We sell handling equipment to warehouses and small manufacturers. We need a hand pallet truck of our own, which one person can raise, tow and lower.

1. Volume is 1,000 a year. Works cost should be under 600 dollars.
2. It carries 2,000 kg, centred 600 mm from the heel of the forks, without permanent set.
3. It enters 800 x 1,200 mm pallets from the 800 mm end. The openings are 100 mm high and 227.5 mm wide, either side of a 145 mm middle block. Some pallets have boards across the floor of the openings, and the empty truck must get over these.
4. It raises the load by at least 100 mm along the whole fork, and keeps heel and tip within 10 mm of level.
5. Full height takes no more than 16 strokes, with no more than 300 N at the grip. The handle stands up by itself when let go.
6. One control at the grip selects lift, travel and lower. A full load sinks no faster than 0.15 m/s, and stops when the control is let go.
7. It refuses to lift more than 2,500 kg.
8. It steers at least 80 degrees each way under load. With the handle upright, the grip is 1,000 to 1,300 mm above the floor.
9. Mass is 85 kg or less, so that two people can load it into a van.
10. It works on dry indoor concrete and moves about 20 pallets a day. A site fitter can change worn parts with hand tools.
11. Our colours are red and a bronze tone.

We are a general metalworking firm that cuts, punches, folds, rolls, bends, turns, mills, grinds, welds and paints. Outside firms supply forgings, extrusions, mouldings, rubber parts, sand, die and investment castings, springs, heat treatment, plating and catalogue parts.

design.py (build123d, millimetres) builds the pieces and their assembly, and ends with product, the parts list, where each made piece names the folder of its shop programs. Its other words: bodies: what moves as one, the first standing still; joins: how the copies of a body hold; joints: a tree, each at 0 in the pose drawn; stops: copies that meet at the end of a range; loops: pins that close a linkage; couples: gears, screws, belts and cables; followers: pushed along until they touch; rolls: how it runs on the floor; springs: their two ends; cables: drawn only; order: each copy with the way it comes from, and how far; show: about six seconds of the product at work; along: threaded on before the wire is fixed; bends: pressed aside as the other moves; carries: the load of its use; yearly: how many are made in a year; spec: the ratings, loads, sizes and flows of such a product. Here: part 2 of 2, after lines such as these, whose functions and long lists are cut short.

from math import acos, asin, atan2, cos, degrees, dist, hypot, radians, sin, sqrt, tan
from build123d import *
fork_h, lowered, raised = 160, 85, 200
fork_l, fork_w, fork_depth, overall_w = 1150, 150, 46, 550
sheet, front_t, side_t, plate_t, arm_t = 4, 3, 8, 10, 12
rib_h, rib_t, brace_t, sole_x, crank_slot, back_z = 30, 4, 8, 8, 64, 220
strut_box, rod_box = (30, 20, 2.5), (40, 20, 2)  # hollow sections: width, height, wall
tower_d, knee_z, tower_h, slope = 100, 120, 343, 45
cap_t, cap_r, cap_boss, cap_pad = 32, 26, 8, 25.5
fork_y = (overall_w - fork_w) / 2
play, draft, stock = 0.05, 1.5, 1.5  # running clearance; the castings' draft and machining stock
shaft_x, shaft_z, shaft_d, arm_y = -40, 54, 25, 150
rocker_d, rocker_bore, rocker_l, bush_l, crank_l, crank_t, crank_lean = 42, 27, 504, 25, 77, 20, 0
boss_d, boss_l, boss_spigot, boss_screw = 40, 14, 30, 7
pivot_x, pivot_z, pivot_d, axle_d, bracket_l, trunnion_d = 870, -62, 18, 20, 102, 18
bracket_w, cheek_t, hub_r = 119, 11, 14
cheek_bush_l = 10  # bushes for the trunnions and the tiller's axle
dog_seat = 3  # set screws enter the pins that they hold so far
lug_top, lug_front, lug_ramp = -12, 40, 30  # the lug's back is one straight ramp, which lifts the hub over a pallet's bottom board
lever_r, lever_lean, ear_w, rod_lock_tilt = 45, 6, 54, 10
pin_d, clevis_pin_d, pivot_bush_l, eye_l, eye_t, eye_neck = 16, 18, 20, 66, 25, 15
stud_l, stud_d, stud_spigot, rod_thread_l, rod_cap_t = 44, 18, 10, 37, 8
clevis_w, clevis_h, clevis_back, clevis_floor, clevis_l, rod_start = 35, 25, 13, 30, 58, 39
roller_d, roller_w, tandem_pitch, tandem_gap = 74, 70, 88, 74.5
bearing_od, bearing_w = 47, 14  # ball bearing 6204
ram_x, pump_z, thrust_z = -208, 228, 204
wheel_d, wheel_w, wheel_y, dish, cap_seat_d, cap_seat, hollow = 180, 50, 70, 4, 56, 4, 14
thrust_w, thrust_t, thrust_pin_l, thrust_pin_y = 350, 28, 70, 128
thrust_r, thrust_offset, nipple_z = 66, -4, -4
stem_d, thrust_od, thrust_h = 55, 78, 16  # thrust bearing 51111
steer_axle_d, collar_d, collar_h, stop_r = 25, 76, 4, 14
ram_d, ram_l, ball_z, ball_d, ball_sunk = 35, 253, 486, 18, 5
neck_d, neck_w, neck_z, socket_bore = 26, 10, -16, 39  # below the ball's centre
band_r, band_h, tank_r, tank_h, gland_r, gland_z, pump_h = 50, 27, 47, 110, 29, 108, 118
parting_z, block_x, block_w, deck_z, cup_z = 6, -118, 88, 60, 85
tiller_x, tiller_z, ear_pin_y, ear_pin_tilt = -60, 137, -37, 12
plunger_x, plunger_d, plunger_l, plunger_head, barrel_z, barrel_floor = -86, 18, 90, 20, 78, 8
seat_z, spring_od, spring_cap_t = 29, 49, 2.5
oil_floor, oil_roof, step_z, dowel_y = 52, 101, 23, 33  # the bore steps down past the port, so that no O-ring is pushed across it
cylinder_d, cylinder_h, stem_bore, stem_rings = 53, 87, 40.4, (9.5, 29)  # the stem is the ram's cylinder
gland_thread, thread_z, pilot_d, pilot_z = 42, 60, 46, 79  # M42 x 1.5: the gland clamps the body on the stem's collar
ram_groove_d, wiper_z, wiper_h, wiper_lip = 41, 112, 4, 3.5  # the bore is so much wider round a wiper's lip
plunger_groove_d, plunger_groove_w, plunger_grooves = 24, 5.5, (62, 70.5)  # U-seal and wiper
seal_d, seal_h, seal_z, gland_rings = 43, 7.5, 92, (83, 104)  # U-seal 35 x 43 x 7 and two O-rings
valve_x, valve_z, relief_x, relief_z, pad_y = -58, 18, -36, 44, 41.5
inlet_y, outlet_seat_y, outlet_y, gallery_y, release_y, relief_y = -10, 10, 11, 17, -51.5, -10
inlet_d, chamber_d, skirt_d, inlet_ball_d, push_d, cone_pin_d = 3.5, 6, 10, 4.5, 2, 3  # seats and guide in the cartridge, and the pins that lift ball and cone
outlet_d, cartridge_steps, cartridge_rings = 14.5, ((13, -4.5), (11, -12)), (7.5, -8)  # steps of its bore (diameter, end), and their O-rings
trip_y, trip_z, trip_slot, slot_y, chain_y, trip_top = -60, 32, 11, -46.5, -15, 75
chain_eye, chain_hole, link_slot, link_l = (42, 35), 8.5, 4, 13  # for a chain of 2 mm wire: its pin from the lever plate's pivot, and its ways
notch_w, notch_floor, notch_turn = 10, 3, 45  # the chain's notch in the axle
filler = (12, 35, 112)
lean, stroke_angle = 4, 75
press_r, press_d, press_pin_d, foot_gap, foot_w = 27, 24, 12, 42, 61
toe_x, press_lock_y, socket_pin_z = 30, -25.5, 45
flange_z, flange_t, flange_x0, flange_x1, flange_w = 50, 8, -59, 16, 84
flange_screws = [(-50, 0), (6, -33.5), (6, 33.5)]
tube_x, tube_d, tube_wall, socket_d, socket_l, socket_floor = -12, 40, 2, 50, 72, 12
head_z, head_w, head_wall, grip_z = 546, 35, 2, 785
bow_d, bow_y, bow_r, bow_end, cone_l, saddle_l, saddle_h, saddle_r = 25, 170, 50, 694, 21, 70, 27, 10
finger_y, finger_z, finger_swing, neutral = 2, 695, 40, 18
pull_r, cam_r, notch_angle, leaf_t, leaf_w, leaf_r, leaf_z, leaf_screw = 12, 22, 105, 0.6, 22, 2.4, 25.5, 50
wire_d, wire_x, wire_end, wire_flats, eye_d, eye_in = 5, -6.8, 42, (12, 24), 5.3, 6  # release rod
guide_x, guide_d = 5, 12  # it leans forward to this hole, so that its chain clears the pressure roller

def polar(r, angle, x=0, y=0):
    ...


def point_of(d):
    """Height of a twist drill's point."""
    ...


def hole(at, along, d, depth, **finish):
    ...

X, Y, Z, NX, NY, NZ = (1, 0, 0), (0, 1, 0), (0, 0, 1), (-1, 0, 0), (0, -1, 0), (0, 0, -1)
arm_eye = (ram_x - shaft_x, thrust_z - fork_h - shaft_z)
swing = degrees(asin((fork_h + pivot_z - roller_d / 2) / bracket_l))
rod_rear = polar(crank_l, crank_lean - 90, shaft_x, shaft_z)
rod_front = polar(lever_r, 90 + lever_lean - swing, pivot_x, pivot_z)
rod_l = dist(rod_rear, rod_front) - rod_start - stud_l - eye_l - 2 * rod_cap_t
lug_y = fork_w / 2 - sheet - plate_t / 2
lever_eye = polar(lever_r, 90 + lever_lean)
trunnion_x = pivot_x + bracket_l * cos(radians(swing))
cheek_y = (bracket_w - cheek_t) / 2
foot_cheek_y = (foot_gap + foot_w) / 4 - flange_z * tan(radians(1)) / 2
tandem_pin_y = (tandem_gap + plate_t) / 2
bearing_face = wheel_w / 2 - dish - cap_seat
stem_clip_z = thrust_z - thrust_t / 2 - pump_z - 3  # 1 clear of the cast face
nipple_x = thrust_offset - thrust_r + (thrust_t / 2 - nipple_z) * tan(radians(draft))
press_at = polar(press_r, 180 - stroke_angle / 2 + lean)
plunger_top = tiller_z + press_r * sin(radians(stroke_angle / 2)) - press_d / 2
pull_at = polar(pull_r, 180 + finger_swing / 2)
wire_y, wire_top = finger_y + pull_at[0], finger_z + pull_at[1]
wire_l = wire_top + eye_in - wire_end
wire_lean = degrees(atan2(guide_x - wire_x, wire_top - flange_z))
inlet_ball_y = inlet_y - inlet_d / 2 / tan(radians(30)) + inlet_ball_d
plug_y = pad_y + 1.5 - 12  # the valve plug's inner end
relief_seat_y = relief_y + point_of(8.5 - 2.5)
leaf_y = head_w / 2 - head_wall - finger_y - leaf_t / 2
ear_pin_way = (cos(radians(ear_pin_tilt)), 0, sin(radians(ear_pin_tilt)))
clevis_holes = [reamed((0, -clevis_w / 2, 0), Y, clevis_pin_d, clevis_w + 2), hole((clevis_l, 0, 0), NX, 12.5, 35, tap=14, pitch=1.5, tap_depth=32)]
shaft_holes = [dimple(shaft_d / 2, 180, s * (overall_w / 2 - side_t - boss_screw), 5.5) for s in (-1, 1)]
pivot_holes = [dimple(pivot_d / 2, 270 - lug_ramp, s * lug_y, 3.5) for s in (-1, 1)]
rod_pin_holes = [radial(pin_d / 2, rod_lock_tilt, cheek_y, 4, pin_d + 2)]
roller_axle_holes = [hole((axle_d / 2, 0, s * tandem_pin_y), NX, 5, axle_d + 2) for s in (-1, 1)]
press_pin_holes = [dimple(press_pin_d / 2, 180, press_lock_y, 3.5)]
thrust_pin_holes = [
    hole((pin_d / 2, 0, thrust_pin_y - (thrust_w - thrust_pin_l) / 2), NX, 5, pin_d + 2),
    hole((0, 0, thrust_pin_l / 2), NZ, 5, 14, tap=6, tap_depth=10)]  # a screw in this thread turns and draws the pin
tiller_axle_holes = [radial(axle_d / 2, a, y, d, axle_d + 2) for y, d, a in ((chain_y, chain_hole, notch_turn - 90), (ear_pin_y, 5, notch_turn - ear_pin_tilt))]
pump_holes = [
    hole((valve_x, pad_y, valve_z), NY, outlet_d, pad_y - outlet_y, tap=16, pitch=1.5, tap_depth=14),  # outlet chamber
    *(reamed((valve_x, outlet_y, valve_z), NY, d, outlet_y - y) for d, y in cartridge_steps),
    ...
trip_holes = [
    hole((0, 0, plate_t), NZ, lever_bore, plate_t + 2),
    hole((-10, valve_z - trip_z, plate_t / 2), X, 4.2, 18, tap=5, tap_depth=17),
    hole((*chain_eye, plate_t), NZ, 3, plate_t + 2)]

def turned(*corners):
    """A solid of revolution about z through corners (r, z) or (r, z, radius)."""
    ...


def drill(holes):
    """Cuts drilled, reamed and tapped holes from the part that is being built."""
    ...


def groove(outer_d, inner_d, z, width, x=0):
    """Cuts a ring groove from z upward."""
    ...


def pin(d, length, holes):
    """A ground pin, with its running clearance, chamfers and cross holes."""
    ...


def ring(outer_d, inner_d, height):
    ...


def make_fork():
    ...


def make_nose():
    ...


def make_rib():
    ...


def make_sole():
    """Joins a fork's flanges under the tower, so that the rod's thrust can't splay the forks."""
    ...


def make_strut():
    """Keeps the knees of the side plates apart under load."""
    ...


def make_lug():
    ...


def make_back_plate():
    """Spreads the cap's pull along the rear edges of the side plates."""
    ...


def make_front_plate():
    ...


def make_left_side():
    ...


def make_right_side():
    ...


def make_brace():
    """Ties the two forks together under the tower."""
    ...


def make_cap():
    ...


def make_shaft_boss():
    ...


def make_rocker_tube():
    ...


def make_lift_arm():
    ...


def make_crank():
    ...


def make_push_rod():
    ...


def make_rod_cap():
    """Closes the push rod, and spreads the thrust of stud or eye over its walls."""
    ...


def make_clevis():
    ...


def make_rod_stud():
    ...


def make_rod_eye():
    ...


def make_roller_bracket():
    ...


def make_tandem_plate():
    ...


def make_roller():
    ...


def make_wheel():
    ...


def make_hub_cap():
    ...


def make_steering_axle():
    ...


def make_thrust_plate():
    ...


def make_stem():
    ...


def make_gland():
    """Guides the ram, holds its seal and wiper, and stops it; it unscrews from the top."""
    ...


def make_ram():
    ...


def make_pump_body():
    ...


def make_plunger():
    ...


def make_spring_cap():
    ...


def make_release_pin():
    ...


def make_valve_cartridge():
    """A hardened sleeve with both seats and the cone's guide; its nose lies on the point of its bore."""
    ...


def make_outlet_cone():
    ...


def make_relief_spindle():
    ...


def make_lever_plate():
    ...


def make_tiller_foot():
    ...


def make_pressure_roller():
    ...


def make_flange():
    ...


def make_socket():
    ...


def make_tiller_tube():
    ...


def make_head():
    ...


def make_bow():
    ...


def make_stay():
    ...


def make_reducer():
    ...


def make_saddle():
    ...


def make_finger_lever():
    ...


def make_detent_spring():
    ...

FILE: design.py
def flattened_end(length):
    with BuildPart() as part:
        with BuildSketch() as flat:
            Rectangle(0.4 * wire_d, 1.96 * wire_d)
        extrude(amount=length)
        with BuildSketch(Plane.XY.offset(length)):
            add(flat.sketch)
        with BuildSketch(Plane.XY.offset(length + 1.2 * wire_d)):
            Circle(wire_d / 2)
        loft()
        drill([hole((-2, 0, eye_in), X, eye_d, 4)])
    return part.part

def make_release_rod():
    with BuildPart() as part:
        with BuildSketch(Plane.XY.offset(wire_flats[0] + 1.2 * wire_d)):
            Circle(wire_d / 2)
        extrude(amount=wire_l - sum(wire_flats) - 2.4 * wire_d)
        add(flattened_end(wire_flats[0]))
        with Locations(Pos(0, 0, wire_l) * Rot(180, 0, 0)):
            add(flattened_end(wire_flats[1]))
    return part.part


def make_rocker_shaft():
    return pin(shaft_d, overall_w, shaft_holes)


def make_pivot_axle():
    return pin(pivot_d, fork_w - 2 * sheet, pivot_holes)


def make_rod_pin():
    return pin(pin_d, bracket_w - 2, rod_pin_holes)


def make_roller_axle():
    return pin(axle_d, tandem_gap + 2 * plate_t, roller_axle_holes)


def make_thrust_pin():
    return pin(pin_d, thrust_pin_l, thrust_pin_holes)


def make_pressure_pin():
    return pin(press_pin_d, foot_w - 1, press_pin_holes)


def make_tiller_axle():
    with BuildPart() as part:
        add(pin(axle_d, block_w - 3, tiller_axle_holes))
        with Locations((0, -notch_floor, chain_y)):  # the chain bends on the axis, so that pumping doesn't pull it
            Box(axle_d, axle_d, notch_w, align=(Align.CENTER, Align.MAX, Align.CENTER), mode=Mode.SUBTRACT)
    return part.part


# Coil springs: outside, wire, active coils, free length, and the two seats along their axis
ball_spring_y = inlet_ball_y + sqrt((inlet_ball_d / 2) ** 2 - 1.7**2)
coils = {
    "Return spring": (spring_od, 6, 5.5, 96, seat_z, plunger_top - plunger_head - spring_cap_t),
    "Release spring": (7, 0.8, 5, 17, release_y + 20, slot_y + 28 + point_of(7.7) - point_of(7)),
    "Ball spring": (4, 0.3, 11, 17.5, ball_spring_y, outlet_seat_y + 2 - chamber_d / 2),
    "Outlet spring": (9, 0.9, 6, 17, outlet_seat_y + 9, plug_y),
    "Relief spring": (8.2, 1.6, 5.5, 20.4, relief_seat_y - 23, relief_seat_y - 5.5)}  # opens at 25 MPa


def coil(name):
    outside, wire, _, _, start, end = coils[name]
    return ring(outside, outside - 2 * wire, end - start)


# Bought parts, as plain bodies of their catalogue sizes
def screw(d, length, head_d=0, head_h=0, key=0, hexagon=False):
    """Screw or plug below z = 0: a round head or none, with a hexagon socket, or a hexagon head."""
    with BuildPart() as part:
        add(turned((0, -length), (d / 2 - 0.6, -length), (d / 2, 0.6 - length), (d / 2, 0), (0, 0)))
        if head_h:
            with BuildSketch():
                RegularPolygon(head_d / 2, 6, major_radius=False) if hexagon else Circle(head_d / 2)
            extrude(amount=head_h)
        if key:
            with BuildSketch(Plane.XY.offset(head_h)):
                RegularPolygon(key / 2, 6, major_radius=False)
            extrude(amount=-0.7 * key, mode=Mode.SUBTRACT)
    return part.part


def dog_screw(d, length, dog_d):
    """Its point at z = 0."""
    with BuildPart() as part:
        with Locations((0, 0, length)):
            add(screw(d, length, key=d / 2))
        groove(d + 1, dog_d, 0, d / 2)
    return part.part


def grease_nipple():
    with BuildPart() as part:
        add(screw(6, 5.5, 7, 3, hexagon=True))
        add(turned((0, 3), (2.4, 3), (2.4, 6), (3.25, 7.5, 1), (2, 10.5), (0, 10.5)))
    return part.part


def bush(bore, length):
    return centred(ring(bore + 2, bore, length))


def nut(d, across, height):
    with BuildPart() as part:
        with BuildSketch():
            RegularPolygon(across / 2, 6, major_radius=False)
            Circle(d / 2, mode=Mode.SUBTRACT)
        extrude(amount=height)
    return part.part


def centred(shape):
    return Compound(shape.moved(Pos(0, 0, -shape.bounding_box().center().Z)).solids())


def spring_pin(d, length):
    return centred(ring(d, 0.6 * d, length))


def dowel(d, length):
    return turned((0, 0), (0.4 * d, 0), (d / 2, 0.1 * d), (d / 2, length - 0.1 * d), (0.4 * d, length), (0, length))


def o_ring(bore, cord):
    return Torus((bore + cord) / 2, cord / 2)


def lip_seal(rod, outside, height):
    """U-seal, its lips toward -z and drawn as free."""
    a, b = rod / 2, outside / 2
    return turned((a - 0.4, 0), (a + 0.8, 0), ((a + b) / 2, height / 2), (b - 0.8, 0), (b + 0.4, 0), (b, height / 2), (b, height), (a, height), (a, height / 2))


def circlip(groove_d, outside, thickness):
    with BuildPart() as part:
        add(ring(outside, groove_d, thickness))
        Box(outside, groove_d / 6, 3 * thickness, align=(Align.MIN, Align.CENTER, Align.CENTER), mode=Mode.SUBTRACT)
    return part.part


def wiper(rod, outside, height):
    """Its lip stands above the groove, and is drawn as free."""
    a, b = rod / 2, outside / 2
    return turned((a + 0.5, 0), (b, 0), (b, height), (a + 1.5, height), (a + 0.4, height + 2.5), (a - 0.3, height + 2.5), (a + 0.5, height))


def clevis_pin():
    r, w = (clevis_pin_d - play) / 2, clevis_w / 2
    with BuildPart() as part:
        add(turned((0, -w - 3), (r + 3, -w - 3), (r + 3, -w), (r, -w), (r, w + 4), (0, w + 4)))
        groove(clevis_pin_d, 12, w + 0.1, 1.35)
    return part.part


def at(x, y, z, along=Z):
    """A place whose z lies along the given axis."""
    return Location((x, y, z), {Z: (0, 0, 0), NZ: (180, 0, 0), Y: (-90, 0, 0), NY: (90, 0, 0), X: (0, 90, 0), NX: (0, -90, 0)}[along])


def screwed_in(r, angle, z):
    """The place of a set screw that holds a pin of this radius."""
    return Rot(0, 0, angle) * at(r - dog_seat, 0, z, X)


sides = (-1, 1)
frame = Pos(0, 0, fork_h)
forks = [frame * Pos(0, s * fork_y, 0) for s in sides]
rocker = frame * Pos(shaft_x, 0, shaft_z)
rod_pitch = degrees(atan2(rod_rear[1] - rod_front[1], rod_front[0] - rod_rear[0]))
rods = [f * Pos(rod_rear[0], 0, rod_rear[1]) * Rot(0, rod_pitch, 0) for f in forks]
tubes = [r * at(rod_start + stud_l + rod_cap_t, 0, 0, X) * Rot(0, 0, 90) for r in rods]
eyes = [r * Pos(dist(rod_rear, rod_front), 0, 0) for r in rods]
pivots = [f * at(pivot_x, 0, pivot_z, NY) for f in forks]

brackets = [f * Pos(pivot_x, 0, pivot_z) * Rot(0, swing, 0) for f in forks]
tandems = [Pos(trunnion_x, s * fork_y, roller_d / 2) for s in sides]
rollers = [t * Pos(s * tandem_pitch / 2, 0, 0) for t in tandems for s in sides]
wheels = [Pos(ram_x, s * wheel_y, wheel_d / 2) for s in sides]
outward = [at(0, 0, 0, NY), at(0, 0, 0, Y)]
bearings = [*(r * o * Pos(0, 0, roller_w / 2 - bearing_w) for r in rollers for o in outward),
            *(w * o * Pos(0, 0, bearing_face - bearing_w) for w in wheels for o in outward)]
thrust = Pos(ram_x, 0, thrust_z)
pump = Pos(ram_x, 0, pump_z)
valve = pump * Pos(valve_x, 0, valve_z)
relief = pump * Pos(relief_x, 0, relief_z)
trip = pump * Pos(valve_x, trip_y, trip_z)
tiller = pump * Pos(tiller_x, 0, tiller_z) * Rot(0, lean, 0)
head = tiller * Pos(tube_x, 0, 0)
finger = head * Pos(0, finger_y, finger_z)

rod_foot = finger * Pos(wire_x, *pull_at) * Rot(0, -wire_lean, 0) * Pos(0, 0, eye_in - wire_l)
sockets = [head * at(0, 0, flange_z + flange_t), head * at(0, 0, head_z, NZ)]
press = tiller * at(press_at[0], 0, press_at[1], Y)
edgewise = Pos(-plate_t / 2, 0, 0) * Location(Plane.YZ)
upright = Rot(0, 0, 90)

if __name__ == "__main__":
    fork, nose, rib, lug, boss = make_fork(), make_nose(), make_rib(), make_lug(), make_shaft_boss()
    lift_arm, crank, push_rod, rod_eye = make_lift_arm(), make_crank(), make_push_rod(), make_rod_eye()
    bracket, tandem_plate, roller, wheel = make_roller_bracket(), make_tandem_plate(), make_roller(), make_wheel()
    socket, stay, reducer = make_socket(), make_stay(), make_reducer()
    assembly = Compound(children=[
        *[f * fork for f in forks],  # Fork
        *[f * nose for f in forks],  # Nose
        *[f * Pos(-tower_d, s * (fork_w / 2 - sheet - rib_t / 2), -fork_depth) * Location(Plane.YZ) * rib for f in forks for s in sides],  # Rib
        *[p * Pos(0, 0, -s * lug_y - plate_t / 2) * lug for p in pivots for s in sides],  # Lug
        frame * Location(Plane.YZ.offset(-front_t)) * make_front_plate(),  # Front plate-1
        frame * make_right_side(),  # Right side-1
        frame * make_left_side(),  # Left side-1
        *[f * Pos(0, 0, -fork_depth) * make_sole() for f in forks],  # Sole
        frame * Pos(0, 0, -fork_depth) * make_brace(),  # Brace-1
        frame * at(strut_box[0] / 2 - tower_d, 0, knee_z, NY) * make_strut(),  # Strut-1
        frame * Pos(0, 0, tower_h - cap_t) * make_cap(),  # Cap-1
        frame * Location(Plane.YZ.offset(-tower_d)) * make_back_plate(),  # Back plate-1
        *[rocker * o * Pos(0, 0, overall_w / 2 - side_t) * boss for o in outward],  # Shaft boss
        rocker * at(0, 0, 0, Y) * make_rocker_shaft(),  # Rocker shaft-1
        *[rocker * o * screwed_in(shaft_d / 2, 180, overall_w / 2 - side_t - boss_screw) * dog_screw(8, 12, 5.5) for o in outward],  # Shaft screw
        *[Pos(ram_x, 0, ball_z + neck_z) * o * Pos(0, 0, cap_pad) * screw(6, 12, 10, 4, hexagon=True) for o in outward],  # Ram screw
        rocker * at(0, 0, 0, Y) * make_rocker_tube(),  # Rocker tube-1
        *[p * grease_nipple() for p in (rocker * at(-rocker_d / 2, 0, 0, NX), thrust * at(nipple_x - 0.2, 0, nipple_z, NX))],  # Grease nipple
        *[rocker * o * Pos(0, 0, rocker_l / 2 - bush_l) * ring(shaft_d + 3, shaft_d, bush_l) for o in outward],  # Rocker bush
        *[rocker * at(0, s * arm_y + arm_t / 2, 0, NY) * lift_arm for s in sides],  # Lift arm
        *[rocker * at(0, s * fork_y + crank_t / 2, 0, NY) * Rot(0, 0, crank_lean) * crank for s in sides],  # Crank
        *[thrust * at(0, s * arm_y, 0, NY) * bush(pin_d, arm_t) for s in sides],  # Arm bush
        *[r * at(0, 0, 0, NY) * bush(clevis_pin_d, crank_t) for r in rods],  # Crank bush
        *[r * at(rod_start, 0, 0, X) * make_rod_stud() for r in rods],  # Rod stud
        *[t * push_rod for t in tubes],  # Push rod
        *[t * Pos(0, 0, z) * make_rod_cap() for t in tubes for z in (-rod_cap_t, rod_l)],  # Rod cap
        *[e * at(0, eye_t / 2, 0, NY) * rod_eye for e in eyes],  # Rod eye
        *[e * at(0, 0, 0, NY) * bush(pin_d, eye_t) for e in eyes],  # Eye bush
        *[r * make_clevis() for r in rods],  # Clevis
        *[r * at(clevis_l, 0, 0, X) * upright * nut(14, 21, 7) for r in rods],  # Rod nut
        *[r * o * clevis_pin() for r, o in zip(rods, outward)],  # Clevis pin
        *[r * o * Pos(0, 0, clevis_w / 2 + 0.12) * circlip(12, 23, 1.3) for r, o in zip(rods, outward)],  # Clevis clip
        *[b * bracket for b in brackets],  # Roller bracket
        *[b * o * Pos(0, 0, (bracket_w - pivot_bush_l) / 2 - 0.5) * bush(pivot_d, pivot_bush_l) for b in brackets for o in outward],  # Pivot bush
        *[t * o * Pos(0, 0, cheek_y) * bush(trunnion_d, cheek_bush_l) for t in tandems for o in outward],  # Trunnion bush
        *[p * make_pivot_axle() for p in pivots],  # Pivot axle
        *[p * screwed_in(pivot_d / 2, 270 - lug_ramp, -s * lug_y) * dog_screw(5, 8, 3.5) for p in pivots for s in sides],  # Pivot screw
        *[b * at(lever_eye[0], 0, lever_eye[1], NY) * make_rod_pin() for b in brackets],  # Rod pin
        *[b * Pos(lever_eye[0], -cheek_y, lever_eye[1]) * Rot(0, 90 - rod_lock_tilt, 0) * Pos(0, 0, 2) * spring_pin(4, 26) for b in brackets],  # Rod lock pin
        *[t * o * Pos(0, 0, tandem_gap / 2) * tandem_plate for t in tandems for o in outward],  # Tandem plate
        *[r * at(0, 0, 0, Y) * upright * make_roller_axle() for r in rollers],  # Roller axle
        *[r * Pos(0, s * tandem_pin_y, 0) * spring_pin(5, 30) for r in rollers for s in sides],  # Axle lock pin
        *[r * o * Pos(0, 0, roller_w / 2 + 0.1) * ring(28, axle_d + 0.1, 2) for r in rollers for o in outward],  # Shim
        *[r * at(0, 0, 0, Y) * roller for r in rollers],  # Roller
        *[b * ring(28.6, axle_d, bearing_w) for b in bearings],  # Bearing inner ring
        *[b * ring(bearing_od, 29.2, bearing_w) for b in bearings],  # Bearing outer ring
        *[w * at(0, 0, 0, Y) * wheel for w in wheels],  # Wheel
        *[w * o * Pos(0, 0, wheel_w / 2 - dish) * make_hub_cap() for w, o in zip(wheels, outward)],  # Hub cap
        *[w * o * Pos(0, 0, bearing_face + 0.15) * circlip(19, 24, 1.2) for w, o in zip(wheels, outward)],  # Wheel circlip
        at(ram_x, 0, wheel_d / 2, Y) * make_steering_axle(),  # Steering axle-1
        at(ram_x, 0, wheel_d / 2, X) * spring_pin(8, 55),  # Stem lock pin-1
        thrust * make_thrust_plate(),  # Thrust plate-1
        *[thrust * o * Pos(0, 0, (thrust_w - thrust_pin_l) / 2) * upright * make_thrust_pin() for o in outward],  # Thrust pin
        *[thrust * Pos(0, s * thrust_pin_y, 0) * spring_pin(5, 28) for s in sides],  # Thrust lock pin
        pump * Pos(0, 0, -collar_h - thrust_h) * ring(thrust_od, stem_d + 2, thrust_h - 5),  # Thrust bearing race-1
        pump * Pos(0, 0, -collar_h - 5) * ring(thrust_od - 0.2, stem_d, 5),  # Thrust bearing washer-1
        pump * Pos(0, 0, stem_clip_z) * circlip(52, 63, 2),  # Stem circlip-1
        pump * make_stem(),  # Stem-1
        pump * Pos(0, 0, stem_rings[0]) * o_ring(50.5, 2.5),  # Stem O-ring-1
        *[pump * Pos(0, 0, z) * o_ring(48.5, 2.5) for z in (stem_rings[1], gland_rings[1])],  # Cylinder O-ring
        pump * make_pump_body(),  # Pump body-1
        *[pump * Pos(0, s * dowel_y, 0.5 - collar_h) * dowel(6, 14) for s in sides],  # Stem pin
        pump * make_gland(),  # Gland-1
        pump * Pos(0, 0, gland_rings[0]) * o_ring(41.5, 2.5),  # Gland O-ring-1
        pump * Pos(0, 0, seal_z + seal_h - 7) * lip_seal(ram_d, seal_d, 7),  # Ram seal-1
        pump * Pos(0, 0, wiper_z) * wiper(ram_d, ram_groove_d, wiper_h),  # Ram wiper-1
        Pos(ram_x, 0, ball_z) * make_ram(),  # Ram-1
        Pos(ram_x, 0, ball_z) * Sphere(ball_d / 2),  # Top ball-1
        pump * Pos(plunger_x, 0, plunger_grooves[0] + 0.5) * lip_seal(plunger_d, plunger_groove_d, 5),  # Plunger seal-1
        pump * Pos(plunger_x, 0, plunger_grooves[1]) * wiper(plunger_d, plunger_groove_d, plunger_groove_w),  # Plunger wiper-1
        pump * Pos(plunger_x, 0, plunger_top) * make_plunger(),  # Plunger-1
        pump * Pos(plunger_x, 0, coils["Return spring"][5]) * make_spring_cap(),  # Spring cap-1
        pump * Pos(plunger_x, 0, seat_z) * coil("Return spring"),  # Return spring-1
        valve * at(0, release_y, 0, Y) * make_release_pin(),  # Release pin-1
        valve * at(0, release_y + 9, 0, Y) * o_ring(5.3, 1.5),  # Release O-ring-1
        valve * at(0, coils["Release spring"][4], 0, Y) * coil("Release spring"),  # Release spring-1
        valve * at(0, 0, 0, Y) * make_valve_cartridge(),  # Valve cartridge-1
        valve * at(0, cartridge_rings[0], 0, Y) * o_ring(10.5, 1.5),  # Outlet O-ring-1
        valve * at(0, cartridge_rings[1], 0, Y) * o_ring(8.5, 1.5),  # Inlet O-ring-1
        valve * Pos(0, inlet_ball_y, 0) * Sphere(inlet_ball_d / 2),  # Inlet ball-1
        valve * at(0, coils["Ball spring"][4], 0, Y) * coil("Ball spring"),  # Ball spring-1
        valve * at(0, outlet_seat_y, 0, Y) * make_outlet_cone(),  # Outlet cone-1
        valve * at(0, coils["Outlet spring"][4], 0, Y) * coil("Outlet spring"),  # Outlet spring-1
        valve * at(0, pad_y, 0, Y) * ring(20, 16.2, 1.5),  # Valve plug seal-1
        valve * at(0, pad_y + 1.5, 0, Y) * screw(16, 12, 21, 3, 8),  # Valve plug-1
        relief * at(0, relief_seat_y, 0, NY) * make_relief_spindle(),  # Relief spindle-1
        relief * at(0, coils["Relief spring"][4], 0, Y) * coil("Relief spring"),  # Relief spring-1
        relief * at(0, coils["Relief spring"][4] - 20, 0, NY) * screw(10, 20, key=5),  # Relief screw-1
        relief * at(0, -pad_y, 0, NY) * upright * nut(10, 16, 6),  # Relief nut-1
        *[pump * p * Pos(0, 0, -0.5) * screw(8, 8, key=4) for p in (at(block_x, 0, valve_z, NX), at(block_x, gallery_y, valve_z, NX), at(relief_x, 0, 0, NZ))],  # Gallery plug
        pump * Pos(*filler) * ring(13.5, 10.2, 1),  # Filler seal-1
        pump * Pos(*filler) * Pos(0, 0, 1) * screw(10, 8, 14, 3, 5),  # Filler plug-1
        trip * edgewise * make_lever_plate(),  # Lever plate-1
        trip * at(0, 0, 0, X) * spring_pin(6, 22),  # Lever plate pin-1
        valve * at(0, release_y - 25, 0, NY) * screw(5, 25, key=2.5),  # Adjusting screw-1
        valve * at(0, trip_y - 10, 0, NY) * nut(5, 8, 4.7),  # Adjusting nut-1
        trip * at(0, *chain_eye, X) * spring_pin(3, 10),  # Chain pin-1
        pump * at(tiller_x, 0, tiller_z, Y) * Rot(0, 0, -notch_turn) * make_tiller_axle(),  # Tiller axle-1
        pump * Pos(tiller_x, ear_pin_y, tiller_z) * Rot(0, 90 - ear_pin_tilt, 0) * spring_pin(5, 40),  # Tiller lock pin-1
        tiller * make_tiller_foot(),  # Tiller foot-1
        *[tiller * o * Pos(0, 0, foot_cheek_y) * bush(axle_d, cheek_bush_l) for o in outward],  # Tiller bush
        press * make_pressure_roller(),  # Pressure roller-1
        *[press * Pos(0, 0, 10 * s) * bush(press_pin_d, 20) for s in sides],  # Roller bush
        press * make_pressure_pin(),  # Pressure pin-1
        press * screwed_in(press_pin_d / 2, 180, press_lock_y) * dog_screw(5, 8, 3.5),  # Pressure screw-1
        tiller * Pos(0, 0, flange_z) * make_flange(),  # Flange-1
        *[tiller * Pos(x, y, flange_z + flange_t) * screw(8, 20, 13, 8, 6) for x, y in flange_screws],  # Flange screw
        *[p * socket for p in sockets],  # Socket
        *[p * at(0, 0, socket_pin_z, X) * spring_pin(6, 50) for p in sockets],  # Socket pin
        head * Pos(0, 0, flange_z + flange_t + socket_floor) * make_tiller_tube(),  # Tiller tube-1
        head * make_head(),  # Head-1
        head * make_bow(),  # Bow-1
        head * Pos(0, 0, grip_z + bow_d / 2 + head_wall) * make_saddle(),  # Saddle-1
        *[head * Pos(0, s * bow_y, bow_end) * reducer for s in sides],  # Reducer
        *[head * Rot(0, 0, a) * stay for a in (180, 0)],  # Stay
        finger * edgewise * make_finger_lever(),  # Finger lever-1
        finger * at(0, 0, 0, X) * spring_pin(6, 40),  # Finger pin-1
        finger * at(wire_x - 1.4, *pull_at, NX) * turned((0, -12), (2.5, -12), (2.5, 0), (4.3, 0), (4.3, 3.4, 3), (0, 3.4)),  # Pull pin-1
        finger * make_detent_spring(),  # Detent spring-1
        head * at(0, head_w / 2, finger_z + leaf_screw, Y) * screw(4, 8, 7.6, 2.2, 2.5),  # Detent screw-1
        finger * at(0, leaf_y - leaf_t / 2, leaf_screw, NY) * nut(4, 7, 3.2),  # Detent nut-1
        rod_foot * make_release_rod(),  # Release rod-1
    ])


def made(material, finish, *names, **more):
    return {n: {"folder": n.lower().replace(" ", "_"), "material": material, "finish": finish, **more} for n in names}


def bought(name, **more):
    return {"bought": name, **more}


def rubber(name, material="rubber NBR"):
    return bought(name, material=material, finish="black rubber")


def thread(d, pitch, start, end, male=True):
    return [{"male": male, "d": d, "pitch": pitch, "from": start, "to": end}]


def tapped(holes):
    return [thread(h["tap"], h.get("pitch", {5: 0.8, 6: 1, 8: 1.25, 10: 1.5}.get(h["tap"])), h["at"], [a + h["tap_depth"] * v for a, v in zip(h["at"], h["along"])], False)[0] for h in holes if "tap" in h]


def copies(name, count, first=1):
    return [f"{name}-{k}" for k in range(first, first + count)]


def one(*names):
    return [f"{n}-1" for n in names]


def two(*names):
    return [c for n in names for c in copies(n, 2)]


def spot(place, x=0, y=0, z=0):
    return list((place * Pos(x, y, z)).position)


def put(names, way=None, travel=60):
    return {"put": [names] if isinstance(names, str) else names, **({"from": way, "travel": travel} if way else {})}


def group(name, steps, way=None, travel=60):
    return [{"group": name, "steps": steps}, put("@" + name, way, travel)]


def hinge(name, on, moves, point, axis=Y, **more):
    return {"name": name, "type": "hinge", "on": on, "moves": moves, "at": point, "axis": axis, **more}


def slide(name, point, axis, travel, **more):
    return {"name": name, "type": "slide", "on": "pump", "moves": name, "at": point, "axis": axis, "range": travel, **more}


def bearing(k):
    return [f"Bearing inner ring-{k}", f"Bearing outer ring-{k}"]


def with_bearings(name, k):
    return [put(name), put(bearing(2 * k - 1), NY, 30), put(bearing(2 * k), Y, 30)]


red, bronze, nylon, steel = "#e01f26 paint", "#d09a62 bronze", "#e6e0c4 plastic", "structural steel S355"
up, ahead = [sin(radians(lean)), 0, cos(radians(lean))], [cos(radians(lean)), 0, -sin(radians(lean))]
down, astern = [-v for v in up], [-v for v in ahead]
along_rod = [cos(radians(rod_pitch)), 0, -sin(radians(rod_pitch))]
rod_back, lock_back = [-v for v in along_rod], [-cos(radians(swing - rod_lock_tilt)), 0, sin(radians(swing - rod_lock_tilt))]
under_ramp = [-sin(radians(lug_ramp)), 0, -cos(radians(lug_ramp))]
out = {1: NY, 2: Y}
ram_port, gallery, sump = spot(pump, -19, 0, valve_z), spot(pump, -45, 0, valve_z), spot(pump, -29, -27, oil_floor - 2)
plunger_stroke = 2 * press_r * sin(radians(stroke_angle / 2))
stroke_lift = plunger_stroke * (plunger_d / ram_d) ** 2


def crossing(a, ra, b, rb):
    """Where two links from a and b meet, to the left of the line from a to b."""
    span = dist(a, b)
    return polar(ra, degrees(atan2(b[1] - a[1], b[0] - a[0]) + acos((ra**2 + span**2 - rb**2) / (2 * ra * span))), *a)


def trip_angle(finger_angle):
    """How far the chain turns the lever plate."""
    mouth = (chain_y - trip_y, tiller_z - axle_d / 2 - trip_z)
    drawn = pull_r * (sin(radians(finger_swing / 2)) + sin(radians(finger_angle - finger_swing / 2)))
    y, z = crossing(mouth, dist(mouth, chain_eye) - drawn, (0, 0), hypot(*chain_eye))
    return degrees(atan2(z, y) - atan2(*chain_eye[::-1]))

def stance(lift):
    """The joints with the ram so far out, and with wheels and rollers on the floor."""
    heading = lambda a, b: degrees(atan2(b[1] - a[1], b[0] - a[0]))
    shaft, ball, pivot = (shaft_x, shaft_z), (ram_x, ball_z - fork_h), (pivot_x, pivot_z)
    eye = crossing(shaft, hypot(*arm_eye), ball, ball_z - thrust_z + lift)
    crank = polar(crank_l, crank_lean - 90 + heading(shaft, eye) - heading((0, 0), arm_eye), *shaft)
    arm = heading(pivot, crossing(crank, dist(rod_rear, rod_front), pivot, lever_r)) - 90 - lever_lean
    hub, trunnion = polar(thrust_z - wheel_d / 2, heading(ball, eye), *eye), polar(bracket_l, arm, *pivot)
    pitch = degrees(asin((roller_d - wheel_d) / 2 / dist(hub, trunnion))) - heading(hub, trunnion)
    return {"ram": lift, "wheel 1": -(pitch + heading(ball, eye) + 90), **{f"tandem {i}": pitch + arm + swing for i in out}}


def leg_steps(i):
    """Roller bracket, tandem rollers and push rod of one fork."""
    steps = [put(f"Roller bracket-{i}"), *(put(f"{n}-{2 * i - 2 + k}", out[k], 30) for n in ("Pivot bush", "Trunnion bush") for k in out),
             *({"put": [f"Tandem plate-{2 * i - 2 + k}"], "path": [[0, 16 * s, 0], [0, 0, -60]]} for k, s in ((1, 1), (2, -1)))]
    for k in 2 * i - 1, 2 * i:
        steps += [*group(f"roller {k}", with_bearings(f"Roller-{k}", k), NZ, 80), put(copies("Shim", 2, 2 * k - 1), NZ),
                  put(f"Roller axle-{k}", out[i], 110), put(copies("Axle lock pin", 2, 2 * k - 1), NZ, 40)]
    rod = [put(f"Push rod-{i}"), put(f"Rod cap-{2 * i - 1}", rod_back), put(f"Rod cap-{2 * i}", along_rod), put(f"Rod stud-{i}", rod_back),
           put(f"Rod eye-{i}", along_rod), put(f"Eye bush-{i}", Y, 30), put(f"Rod nut-{i}", rod_back), put(f"Clevis-{i}", rod_back)]
    return [*steps, *group(f"rod {i}", rod, Z), put(f"Rod pin-{i}", out[i], 130), put(f"Rod lock pin-{i}", lock_back, 30)]


frame_steps = [
    put(two("Fork")), put(copies("Rib", 4), NZ), put(copies("Lug", 4), NZ), put(two("Nose"), X), put("Front plate-1", Z), put("Brace-1", NZ), put(two("Sole"), NZ),
    put("Cap-1", NX), *group("right side", [put("Right side-1"), put("Shaft boss-1", Y)], NY), *group("left side", [put("Left side-1"), put("Shaft boss-2", NY)], Y),
    put(one("Strut", "Back plate"), NX)]
rocker_steps = [put("Rocker tube-1"), *(put(f"{n}-{i}", out[i], 120) for n in ("Lift arm", "Crank", "Rocker bush", "Arm bush", "Crank bush") for i in out),
                put("Grease nipple-1", NX, 20)]
pump_steps = [
    put("Pump body-1"), put(copies("Gallery plug", 2), NX, 15), put(["Gallery plug-3", *two("Stem pin")], NZ, 15),
    *group("stem", [put("Stem-1"), put("Stem O-ring-1", Z, 90), put("Cylinder O-ring-1", Z, 70)], NZ, 100), put("Ram-1", Z, 170),
    *group("gland", [put("Gland-1"), put("Cylinder O-ring-2", NZ, 70), put("Gland O-ring-1", NZ), put("Ram seal-1", Z, 30), put("Ram wiper-1", Z, 20)], Z, 220),
    put("Plunger seal-1", Z), put("Plunger wiper-1", Z),
    *group("cartridge", [put("Valve cartridge-1"), put("Outlet O-ring-1", NY, 30), put("Inlet O-ring-1", NY, 20)], Y),
    put("Return spring-1", Z, 140), put("Spring cap-1", Z), put("Plunger-1", Z, 110),
    *(put(n, Y) for n in one("Inlet ball", "Ball spring", "Outlet cone", "Outlet spring", "Valve plug seal", "Valve plug")),
    *(put(n, NY) for n in one("Relief spindle", "Relief spring", "Relief screw", "Relief nut", "Release spring")),
    *group("release pin", [put("Release pin-1"), put("Release O-ring-1", NY, 20)], NY),
    *group("lever plate", [put("Lever plate-1"), put("Chain pin-1", X, 15), put("Adjusting screw-1", NY, 30), put("Adjusting nut-1", NY, 20)], NY, 70),
    put("Lever plate pin-1", NX, 30), put("Filler seal-1", Z, 20), put("Filler plug-1", Z, 20),
    put(one("Thrust bearing washer", "Thrust bearing race"), NZ, 170), put("Thrust plate-1", NZ, 170), put("Stem circlip-1", NZ, 140), put("Grease nipple-2", NX, 20),
    put("Steering axle-1", NY, 130), put("Stem lock pin-1", NX),
    *(step for i in out for step in (*group(f"wheel {i}", with_bearings(f"Wheel-{i}", 4 + i), out[i]), put(f"Wheel circlip-{i}", out[i], 20), put(f"Hub cap-{i}", out[i], 20))),
    put("Top ball-1", Z, 20)]
tiller_steps = [
    put("Head-1"), *group("loop", [put("Bow-1"), put(two("Reducer"), down, 20), put(two("Stay"), down, 20)], up, 260), put("Saddle-1", up, 30),
    put("Socket-2", down, 20), put("Tiller tube-1", down, 70), *group("flange", [put("Flange-1"), put("Socket-1", up, 20)], down, 70), put(two("Socket pin"), astern),
    {"put": ["Finger lever-1"], "path": [[0, -36, 0], [40, 0, 0]]}, put("Finger pin-1", ahead, 45), put("Release rod-1", [-sin(radians(lean - wire_lean)), 0, -cos(radians(lean - wire_lean))], 700),
    put("Pull pin-1", astern, 40), put("Detent spring-1", NY, 40), put("Detent screw-1", Y, 20), put("Detent nut-1", NY, 40)]

product = {
    "name": "Hand pallet truck",
    "yearly": 1000,
    "pieces": {
        **made(steel, red, "Fork", "Nose", "Rib", "Lug", "Front plate", "Back plate", "Right side", "Left side", "Sole", "Brace", "Strut", "Shaft boss", "Head"),
        **made("cast steel", red, "Cap"),
        **made(steel, "#c89660 paint", "Rocker tube", "Lift arm", "Crank", "Push rod", "Rod cap", "Rod eye"),
        **made(steel, "zinc steel", "Clevis", threads=tapped(clevis_holes)),
        **made(steel, "#c89660 paint", "Rod stud", threads=thread(14, 1.5, [0, 0, 0], [0, 0, rod_thread_l - 4])),
        **made("ductile iron", "#d09a62 paint", "Tandem plate", "Tiller foot", "Thrust plate"),
        **made("ductile iron", "#c89660 paint", "Roller bracket"),
        **made("phosphor bronze", bronze, "Gland", threads=thread(gland_thread, 1.5, [0, 0, thread_z + 2], [0, 0, pilot_z - 2])),
        **made("ductile iron", "#d09a62 paint", "Pump body", threads=tapped(pump_holes)),
        **made("alloy steel 42CrMo4", "zinc steel", "Rocker shaft", "Pivot axle", "Rod pin", "Roller axle", "Thrust pin", "Tiller axle", "Steering axle",
               "Pressure pin"),
        **made("steel C45", "zinc steel", "Stem", threads=thread(gland_thread, 1.5, [0, 0, pilot_z], [0, 0, thread_z], False)),
        **made("steel C45", "zinc steel", "Spring cap"),
        **made("steel C45", "chrome", "Ram", "Plunger"),
        **made("stainless steel 420", "steel", "Valve cartridge", "Release pin", "Outlet cone", "Relief spindle", "Pressure roller"),
        **made("PA6", nylon, "Wheel", "Roller"),
        **made("PP", "#a4a898 plastic", "Hub cap"),
        **made("mild steel S235", red, "Flange", "Socket", "Bow", "Saddle", "Reducer", "Stay"),
        **made("brass C260", "brass", "Tiller tube"),
        **made(steel, "#d09a62 paint", "Lever plate", threads=tapped(trip_holes)),
        **made(steel, "#3a3a3c paint", "Finger lever"),
        **made("mild steel S235", "zinc steel", "Release rod"),
        **made("spring steel", "blackened steel", "Detent spring", flexible=True),
        **made("spring steel", "steel", *coils),
        **{n: bought(f"spring pin ISO 8752 {size}", material="spring steel", finish="blackened steel") for n, size in {
            "Rod lock pin": "4x26", "Axle lock pin": "5x30", "Stem lock pin": "8x55", "Thrust lock pin": "5x28", "Tiller lock pin": "5x40",
            "Socket pin": "6x50", "Chain pin": "3x10"}.items()},
        **{n: bought(f"coiled spring pin ISO 8750 {size}", material="spring steel", finish="blackened steel") for n, size in {
            "Lever plate pin": "6x22", "Finger pin": "6x40"}.items()},
        "Rocker bush": bought("wrapped bronze bush ISO 3547 25x28x25", material="phosphor bronze", finish="bronze"),
        **{n: bought(f"PTFE-lined bronze bush ISO 3547 {size}", material="phosphor bronze", finish="bronze") for n, size in {  # these need no grease
            "Arm bush": "16x18x12", "Eye bush": "16x18x25", "Crank bush": "18x20x20", "Pivot bush": "18x20x20", "Roller bush": "12x14x20",
            "Trunnion bush": "18x20x10", "Tiller bush": "20x22x10"}.items()},
        **{n: bought(f"dog point set screw ISO 4028 M{d}x{length}", material="steel", finish="blackened steel", threads=thread(d, pitch, [0, 0, length], [0, 0, d / 2]))
           for n, d, pitch, length in (("Shaft screw", 8, 1.25, 12), ("Pivot screw", 5, 0.8, 8), ("Pressure screw", 5, 0.8, 8))},
        **{n: bought(size, finish="steel") for n, size in {
            "Ram screw": "ISO4017 M6x12", "Rod nut": "ISO4035 M14x1.5", "Clevis clip": "DIN6799 12", "Bearing inner ring": "BEARING 6204",
            "Bearing outer ring": "BEARING 6204", "Top ball": "BALL 18", "Inlet ball": "BALL 4.5", "Stem pin": "ISO2338 6x14",
            "Relief screw": "ISO4026 M10x20", "Adjusting screw": "ISO4026 M5x25", "Adjusting nut": "ISO4032 M5",
            "Flange screw": "ISO4762 M8x20", "Detent screw": "ISO7380 M4x8",
            "Detent nut": "ISO4032 M4"}.items()},
        **{n: bought(name, material="steel", finish="zinc steel") for n, name in {
            "Clevis pin": "clevis pin 18 x 39, grooved", "Shim": "support washer DIN 988 20x28x2",
            "Thrust bearing race": "thrust ball bearing 51111", "Thrust bearing washer": "thrust ball bearing 51111",
            "Pull pin": "grooved drive stud ISO 8746 5x12"}.items()},
        "Wheel circlip": bought("circlip DIN 471 20x1.2", material="spring steel", finish="blackened steel"),
        "Stem circlip": bought("circlip DIN 471 55x2", material="spring steel", finish="blackened steel", flexible=True),
        "Grease nipple": bought("grease nipple DIN 71412 A M6", material="steel", finish="zinc steel", threads=thread(6, 1, [0, 0, 0], [0, 0, -5.5])),
        "Valve plug": bought("screw plug DIN 908 M16x1.5", material="steel", finish="zinc steel", threads=thread(16, 1.5, [0, 0, 0], [0, 0, -12])),
        "Gallery plug": bought("taper screw plug DIN 906 M8x1", material="steel", finish="zinc steel", threads=thread(8, 1, [0, 0, 0], [0, 0, -8])),
        "Filler plug": bought("breather plug M10x1", material="brass", finish="brass", threads=thread(10, 1, [0, 0, 0], [0, 0, -8])),
        "Relief nut": bought("sealing lock nut M10", material="steel", finish="zinc steel", threads=thread(10, 1.5, [0, 0, 0], [0, 0, 6], False)),
        "Valve plug seal": bought("sealing ring DIN 7603 16x20x1.5", material="copper", finish="copper"),
        "Filler seal": bought("sealing ring DIN 7603 10x13.5x1", material="copper", finish="copper"),
        **{n: rubber(f"ORING {size}") for n, size in {  # 90 Shore
            "Stem O-ring": "50.5x2.5", "Cylinder O-ring": "48.5x2.5", "Gland O-ring": "41.5x2.5",
            "Outlet O-ring": "10.5x1.5", "Inlet O-ring": "8.5x1.5", "Release O-ring": "5.3x1.5"}.items()},
        "Ram seal": rubber("U-seal 35x43x7", "TPU"), "Plunger seal": rubber("U-seal 18x24x5", "TPU"),
        "Ram wiper": rubber("wiper 35x41x4/6.5"), "Plunger wiper": rubber("wiper 18x24x5.5/8")},
    "bodies": {
        **{f"wheel {i}": [f"Wheel-{i}", f"Hub cap-{i}", *copies("Bearing outer ring", 2, 7 + 2 * i)] for i in out},
        "frame": one("Front plate", "Back plate", "Right side", "Left side", "Brace", "Strut", "Cap", "Rocker shaft")
        + two("Fork", "Nose", "Sole", "Shaft boss", "Shaft screw", "Ram screw", "Pivot axle") + copies("Rib", 4) + copies("Lug", 4) + copies("Pivot screw", 4),
        "rocker": one("Rocker tube", "Grease nipple") + two("Lift arm", "Crank", "Rocker bush", "Arm bush", "Crank bush"),
        "thrust plate": one("Thrust plate", "Thrust bearing race") + two("Thrust pin", "Thrust lock pin") + ["Grease nipple-2"],
        "pump": one("Pump body", "Stem", "Stem circlip", "Stem lock pin", "Steering axle", "Thrust bearing washer", "Gland", "Ram seal",
                    "Ram wiper", "Plunger seal", "Plunger wiper", "Valve plug", "Valve plug seal", "Relief screw", "Relief nut", "Filler plug", "Filler seal",
                    "Lever plate pin", "Tiller axle", "Tiller lock pin", "Valve cartridge", "Stem O-ring", "Gland O-ring", "Outlet O-ring", "Inlet O-ring", *coils)
        + two("Cylinder O-ring", "Stem pin", "Wheel circlip") + copies("Gallery plug", 3) + copies("Bearing inner ring", 4, 9),
        "ram": one("Ram", "Top ball"),
        "plunger": one("Plunger", "Spring cap"),
        "release pin": one("Release pin", "Release O-ring"),
        "inlet ball": one("Inlet ball"),
        "outlet cone": one("Outlet cone"),
        "relief spindle": one("Relief spindle"),
        "lever plate": one("Lever plate", "Adjusting screw", "Adjusting nut", "Chain pin"),
        "tiller": one("Tiller foot", "Pressure pin", "Pressure screw", "Flange", "Tiller tube", "Head", "Bow", "Saddle", "Finger pin", "Detent spring", "Detent screw", "Detent nut")
        + two("Tiller bush", "Socket", "Socket pin", "Reducer", "Stay") + copies("Flange screw", 3),
        "pressure roller": one("Pressure roller") + two("Roller bush"),
        "finger lever": one("Finger lever", "Pull pin"),
        "release rod": one("Release rod"),
        **{f"rod {i}": [f"{n}-{i}" for n in ("Push rod", "Rod stud", "Rod eye", "Eye bush", "Clevis", "Rod nut", "Clevis pin", "Clevis clip")]
           + copies("Rod cap", 2, 2 * i - 1) for i in out},
        **{f"bracket {i}": [f"{n}-{i}" for n in ("Roller bracket", "Rod pin", "Rod lock pin")]
           + copies("Pivot bush", 2, 2 * i - 1) + copies("Trunnion bush", 2, 2 * i - 1) for i in out},
        **{f"tandem {i}": [c for n, k in (("Tandem plate", 2), ("Roller axle", 2), ("Axle lock pin", 4), ("Shim", 4), ("Bearing inner ring", 4))
                           for c in copies(n, k, k * i - k + 1)] for i in out},
        **{f"roller {k}": [f"Roller-{k}", *copies("Bearing outer ring", 2, 2 * k - 1)] for k in range(1, 5)}},
    "joins": [  # screws without a lock nut are set with locking compound, and gallery plugs with sealant
        *([a, b, "weld"] for i, side in ((1, "Right side-1"), (2, "Left side-1")) for a, b in (  # MIG
            *((f"Fork-{i}", c) for c in (f"Nose-{i}", *copies("Rib", 2, 2 * i - 1), *copies("Lug", 2, 2 * i - 1), "Front plate-1", "Brace-1", side)),
            *((f"Sole-{i}", c) for c in copies("Rib", 2, 2 * i - 1)),
            *zip(copies("Rib", 2, 2 * i - 1), copies("Lug", 2, 2 * i - 1)),
            *((f"Rod cap-{2 * i - k}", c) for k, end in enumerate(("Rod eye", "Rod stud")) for c in (f"Push rod-{i}", f"{end}-{i}")),
            *((side, c) for c in ("Front plate-1", "Back plate-1", "Cap-1", "Strut-1", f"Shaft boss-{i}")),
            ("Rocker tube-1", f"Lift arm-{i}"), ("Rocker tube-1", f"Crank-{i}"),
            ("Bow-1", f"Reducer-{i}"), (f"Reducer-{i}", f"Stay-{i}"), (f"Stay-{i}", "Head-1"))),
        *([*pair, "weld"] for pair in (one("Front plate", "Cap"), one("Back plate", "Cap"), one("Front plate", "Brace"), one("Flange", "Socket"), ["Socket-2", "Head-1"],
                                       one("Head", "Bow"), one("Head", "Saddle"), one("Bow", "Saddle"))),
        *([c, "Steering axle-1", "snap"] for c in two("Wheel circlip")),
        *([s, "Tiller tube-1", "glue"] for s in two("Socket")),  # retaining compound takes up the play after coating; the cross pins carry the pull
        *([a, b, "press"] for i in out for a, b in (
            (f"Rocker bush-{i}", "Rocker tube-1"), (f"Arm bush-{i}", f"Lift arm-{i}"), (f"Crank bush-{i}", f"Crank-{i}"), (f"Eye bush-{i}", f"Rod eye-{i}"),
            *((c, f"Roller bracket-{i}") for c in (f"Rod lock pin-{i}", *copies("Pivot bush", 2, 2 * i - 1), *copies("Trunnion bush", 2, 2 * i - 1))),
            (f"Roller bush-{i}", "Pressure roller-1"), (f"Tiller bush-{i}", "Tiller foot-1"),
            (f"Stem pin-{i}", "Pump body-1"), (f"Socket pin-{i}", f"Socket-{i}"), (f"Thrust lock pin-{i}", "Thrust plate-1"))),
        *([f"Hub cap-{i}", f"Wheel-{i}", "snap"] for i in out),
        *([f"Axle lock pin-{k + 1}", f"Tandem plate-{k // 4 * 2 + k % 2 + 1}", "press"] for k in range(8)),
        *([f"Bearing outer ring-{2 * k + j}", c, "press"] for k, c in enumerate(copies("Roller", 4) + two("Wheel")) for j in (1, 2)),
        *([c, "Pump body-1", "press"] for c in one("Lever plate pin", "Tiller lock pin")),
        *([*one(*pair), "press"] for pair in (("Stem lock pin", "Stem"), ("Finger pin", "Head"), ("Pull pin", "Finger lever"), ("Chain pin", "Lever plate")))],
    "joints": [
        hinge("wheel 1", "wheel 1", "pump", spot(wheels[0])),
        hinge("wheel 2", "pump", "wheel 2", spot(wheels[1])),
        hinge("steer", "pump", "thrust plate", spot(pump), Z, range=[-90, 90]),
        hinge("lift arms", "thrust plate", "rocker", spot(thrust)),
        hinge("rocker shaft", "rocker", "frame", spot(rocker)),
        slide("ram", spot(pump, z=pump_h), Z, [lowered - fork_h, raised - fork_h], holds_by=one("Outlet cone", "Valve cartridge")),  # it stands on the oil that these shut in
        *(joint for i in out for joint in (
            hinge(f"bracket {i}", "frame", f"bracket {i}", spot(brackets[i - 1])),
            hinge(f"rod {i}", "rocker", f"rod {i}", spot(rods[i - 1])),
            hinge(f"tandem {i}", f"bracket {i}", f"tandem {i}", spot(tandems[i - 1])))),
        *(hinge(f"roller {k + 1}", f"tandem {k // 2 + 1}", f"roller {k + 1}", spot(r)) for k, r in enumerate(rollers)),
        hinge("tiller", "pump", "tiller", spot(tiller), NY, range=[0, stroke_angle], holds_by="hand"),  # the return spring stands it upright
        hinge("pressure roller", "tiller", "pressure roller", spot(tiller, press_at[0], 0, press_at[1])),
        slide("plunger", spot(pump, plunger_x, 0, barrel_z), NZ, [0, plunger_stroke]),
        hinge("finger lever", "tiller", "finger lever", spot(finger), astern, range=[0, finger_swing], holds_by=one("Detent spring", "Finger lever")),
        hinge("release rod", "finger lever", "release rod", spot(finger, wire_x, *pull_at), ahead),
        hinge("lever plate", "pump", "lever plate", spot(trip), X, range=[0, trip_angle(finger_swing)]),
        slide("release pin", spot(valve, y=release_y + 10), Y, [0, 3.8]),
        slide("inlet ball", spot(valve, y=inlet_ball_y), Y, [0, 3.2]),
        slide("outlet cone", spot(valve, y=outlet_seat_y + 7), Y, [0, 1.5]),
        slide("relief spindle", spot(relief, y=relief_seat_y - 4), NY, [0, 1], holds_by="load")],
    "loops": [
        {"between": ["ram", "frame"], "at": [ram_x, 0, ball_z], "type": "ball"},
        *({"between": [f"rod {i}", f"bracket {i}"], "at": spot(eyes[i - 1]), "axis": Y} for i in out),
        {"between": ["tiller", "release rod"], "at": spot(head, guide_x, wire_y, flange_z), "axis": ahead, "type": "slot", "along": up}],
    "stops": [
        {"joint": "ram", "at": lowered - fork_h, "between": one("Ram", "Stem")},
        {"joint": "ram", "at": raised - fork_h, "between": one("Ram", "Gland")},
        *({"joint": "steer", "at": a, "between": one("Pump body", "Thrust plate")} for a in (-90, 90)),
        *({"joint": "tiller", "at": a, "between": one("Tiller foot", "Pump body")} for a in (0, stroke_angle)),
        *({"joint": "finger lever", "at": a, "between": one("Finger lever", "Head")} for a in (0, finger_swing))],
    "couples": [{"follows": "lever plate", "drive": "release rod", "ratio": trip_angle(finger_swing) / finger_swing, "cable": True}],  # mean ratio of the rod's pull to the plate's turn
    "followers": [{"joint": joint, "between": one(*pair), "toward": -1} for joint, pair in {
        "plunger": ("Plunger", "Pressure roller"), "release pin": ("Release pin", "Adjusting screw"),
        "inlet ball": ("Inlet ball", "Release pin"), "outlet cone": ("Outlet cone", "Inlet ball")}.items()],
    "bends": [one("Detent spring", "Finger lever")],
    "springs": [
        {"copy": "Return spring-1", "from": ["pump", spot(pump, plunger_x, 0, seat_z)], "to": ["plunger", spot(pump, plunger_x, 0, coils["Return spring"][5])]},
        *({"copy": f"{name}-1", "from": [a, spot(place, y=coils[name][4])], "to": [b, spot(place, y=coils[name][5])]} for name, place, a, b in (
            ("Release spring", valve, "release pin", "pump"), ("Ball spring", valve, "inlet ball", "outlet cone"),
            ("Outlet spring", valve, "outlet cone", "pump"), ("Relief spring", relief, "pump", "relief spindle")))],
    "cables": [{"d": 4, "finish": "zinc steel", "through": [
        ["release rod", spot(rod_foot), down], ["pump", spot(pump, tiller_x, chain_y, tiller_z), NZ],
        ["lever plate", spot(trip, 0, chain_eye[0], chain_eye[1] + 2), NZ]]}],
    "rolls": {"along": X, "wheels": [["wheel 2", "Wheel-2"], *([f"roller {k}", f"Roller-{k}"] for k in range(1, 5))]},
    "order": [
        *frame_steps, *group("rocker", rocker_steps, NX, 150), put("Rocker shaft-1", NY, 560), put(two("Shaft screw"), NX, 20),
        *(step for i in out for step in ({"group": f"leg {i}", "steps": leg_steps(i)}, {"put": [f"@leg {i}"], "path": [[65, 0, 0], [0, 0, -120]]},
                                         put(f"Pivot axle-{i}", out[i], 150), put(copies("Pivot screw", 2, 2 * i - 1), under_ramp, 15),
                                         put(f"Clevis pin-{i}", out[3 - i], 40), put(f"Clevis clip-{i}", NX, 30))),
        *group("pump", pump_steps, NZ, 400), *(put(f"Ram screw-{i}", out[i], 20) for i in out), *(put(f"Thrust pin-{i}", out[i], 80) for i in out), put(two("Thrust lock pin"), Z, 40),
        *group("foot", [put("Tiller foot-1"), *(put(f"Tiller bush-{i}", out[i], 20) for i in out),
                        *group("pressure roller", [put("Pressure roller-1"), *(put(f"Roller bush-{i}", out[i], 30) for i in out)], NX),
                        put("Pressure pin-1", NY, 70), put("Pressure screw-1", astern, 30)], Z, 80),
        put("Tiller axle-1", NY, 100), put("Tiller lock pin-1", [-v for v in ear_pin_way], 50), *group("tiller", tiller_steps, up, 30), put(copies("Flange screw", 3), up, 30)],
    "show": [
        *(step for k in range(1, 5) for step in ({"move": {"tiller": stroke_angle, **stance(k * stroke_lift)}, "seconds": 0.45}, {"move": {"tiller": 0}, "seconds": 0.35})),
        {"move": {"finger lever": neutral, "roll": 300}, "seconds": 1.2}, {"move": {"finger lever": finger_swing}, "seconds": 0.3},
        *({"move": stance(lift), "seconds": 0.15, "steady": True} for lift in range(25, lowered - fork_h - 1, -10)),
        {"move": {"finger lever": neutral}, "seconds": 0.3}],
    "carries": [{"on": two("Fork"), "newtons": 19620}],
    "spec": {
        "size": [1476, overall_w, 1165],
        "loads": [{"joint": "tiller", "newtons": 300}, {"joint": "finger lever", "newtons": 150}, {"in": "Stem-1", "bar": 280}],
        "work": [{"drive": "tiller", "by": "arm", "out": "plunger", "travel": plunger_stroke, "newtons": 5700}],
        "flows": [{"of": "hydraulic oil", "bar": 225, "in": a, "out": b, "open": {"finger lever": finger_swing}, "shut": {"finger lever": 0}, "bore": 1}
                  for a, b in ((ram_port, sump), (ram_port, gallery), (gallery, sump))]},  # lowering: the whole way, past the cone, past the ball
}
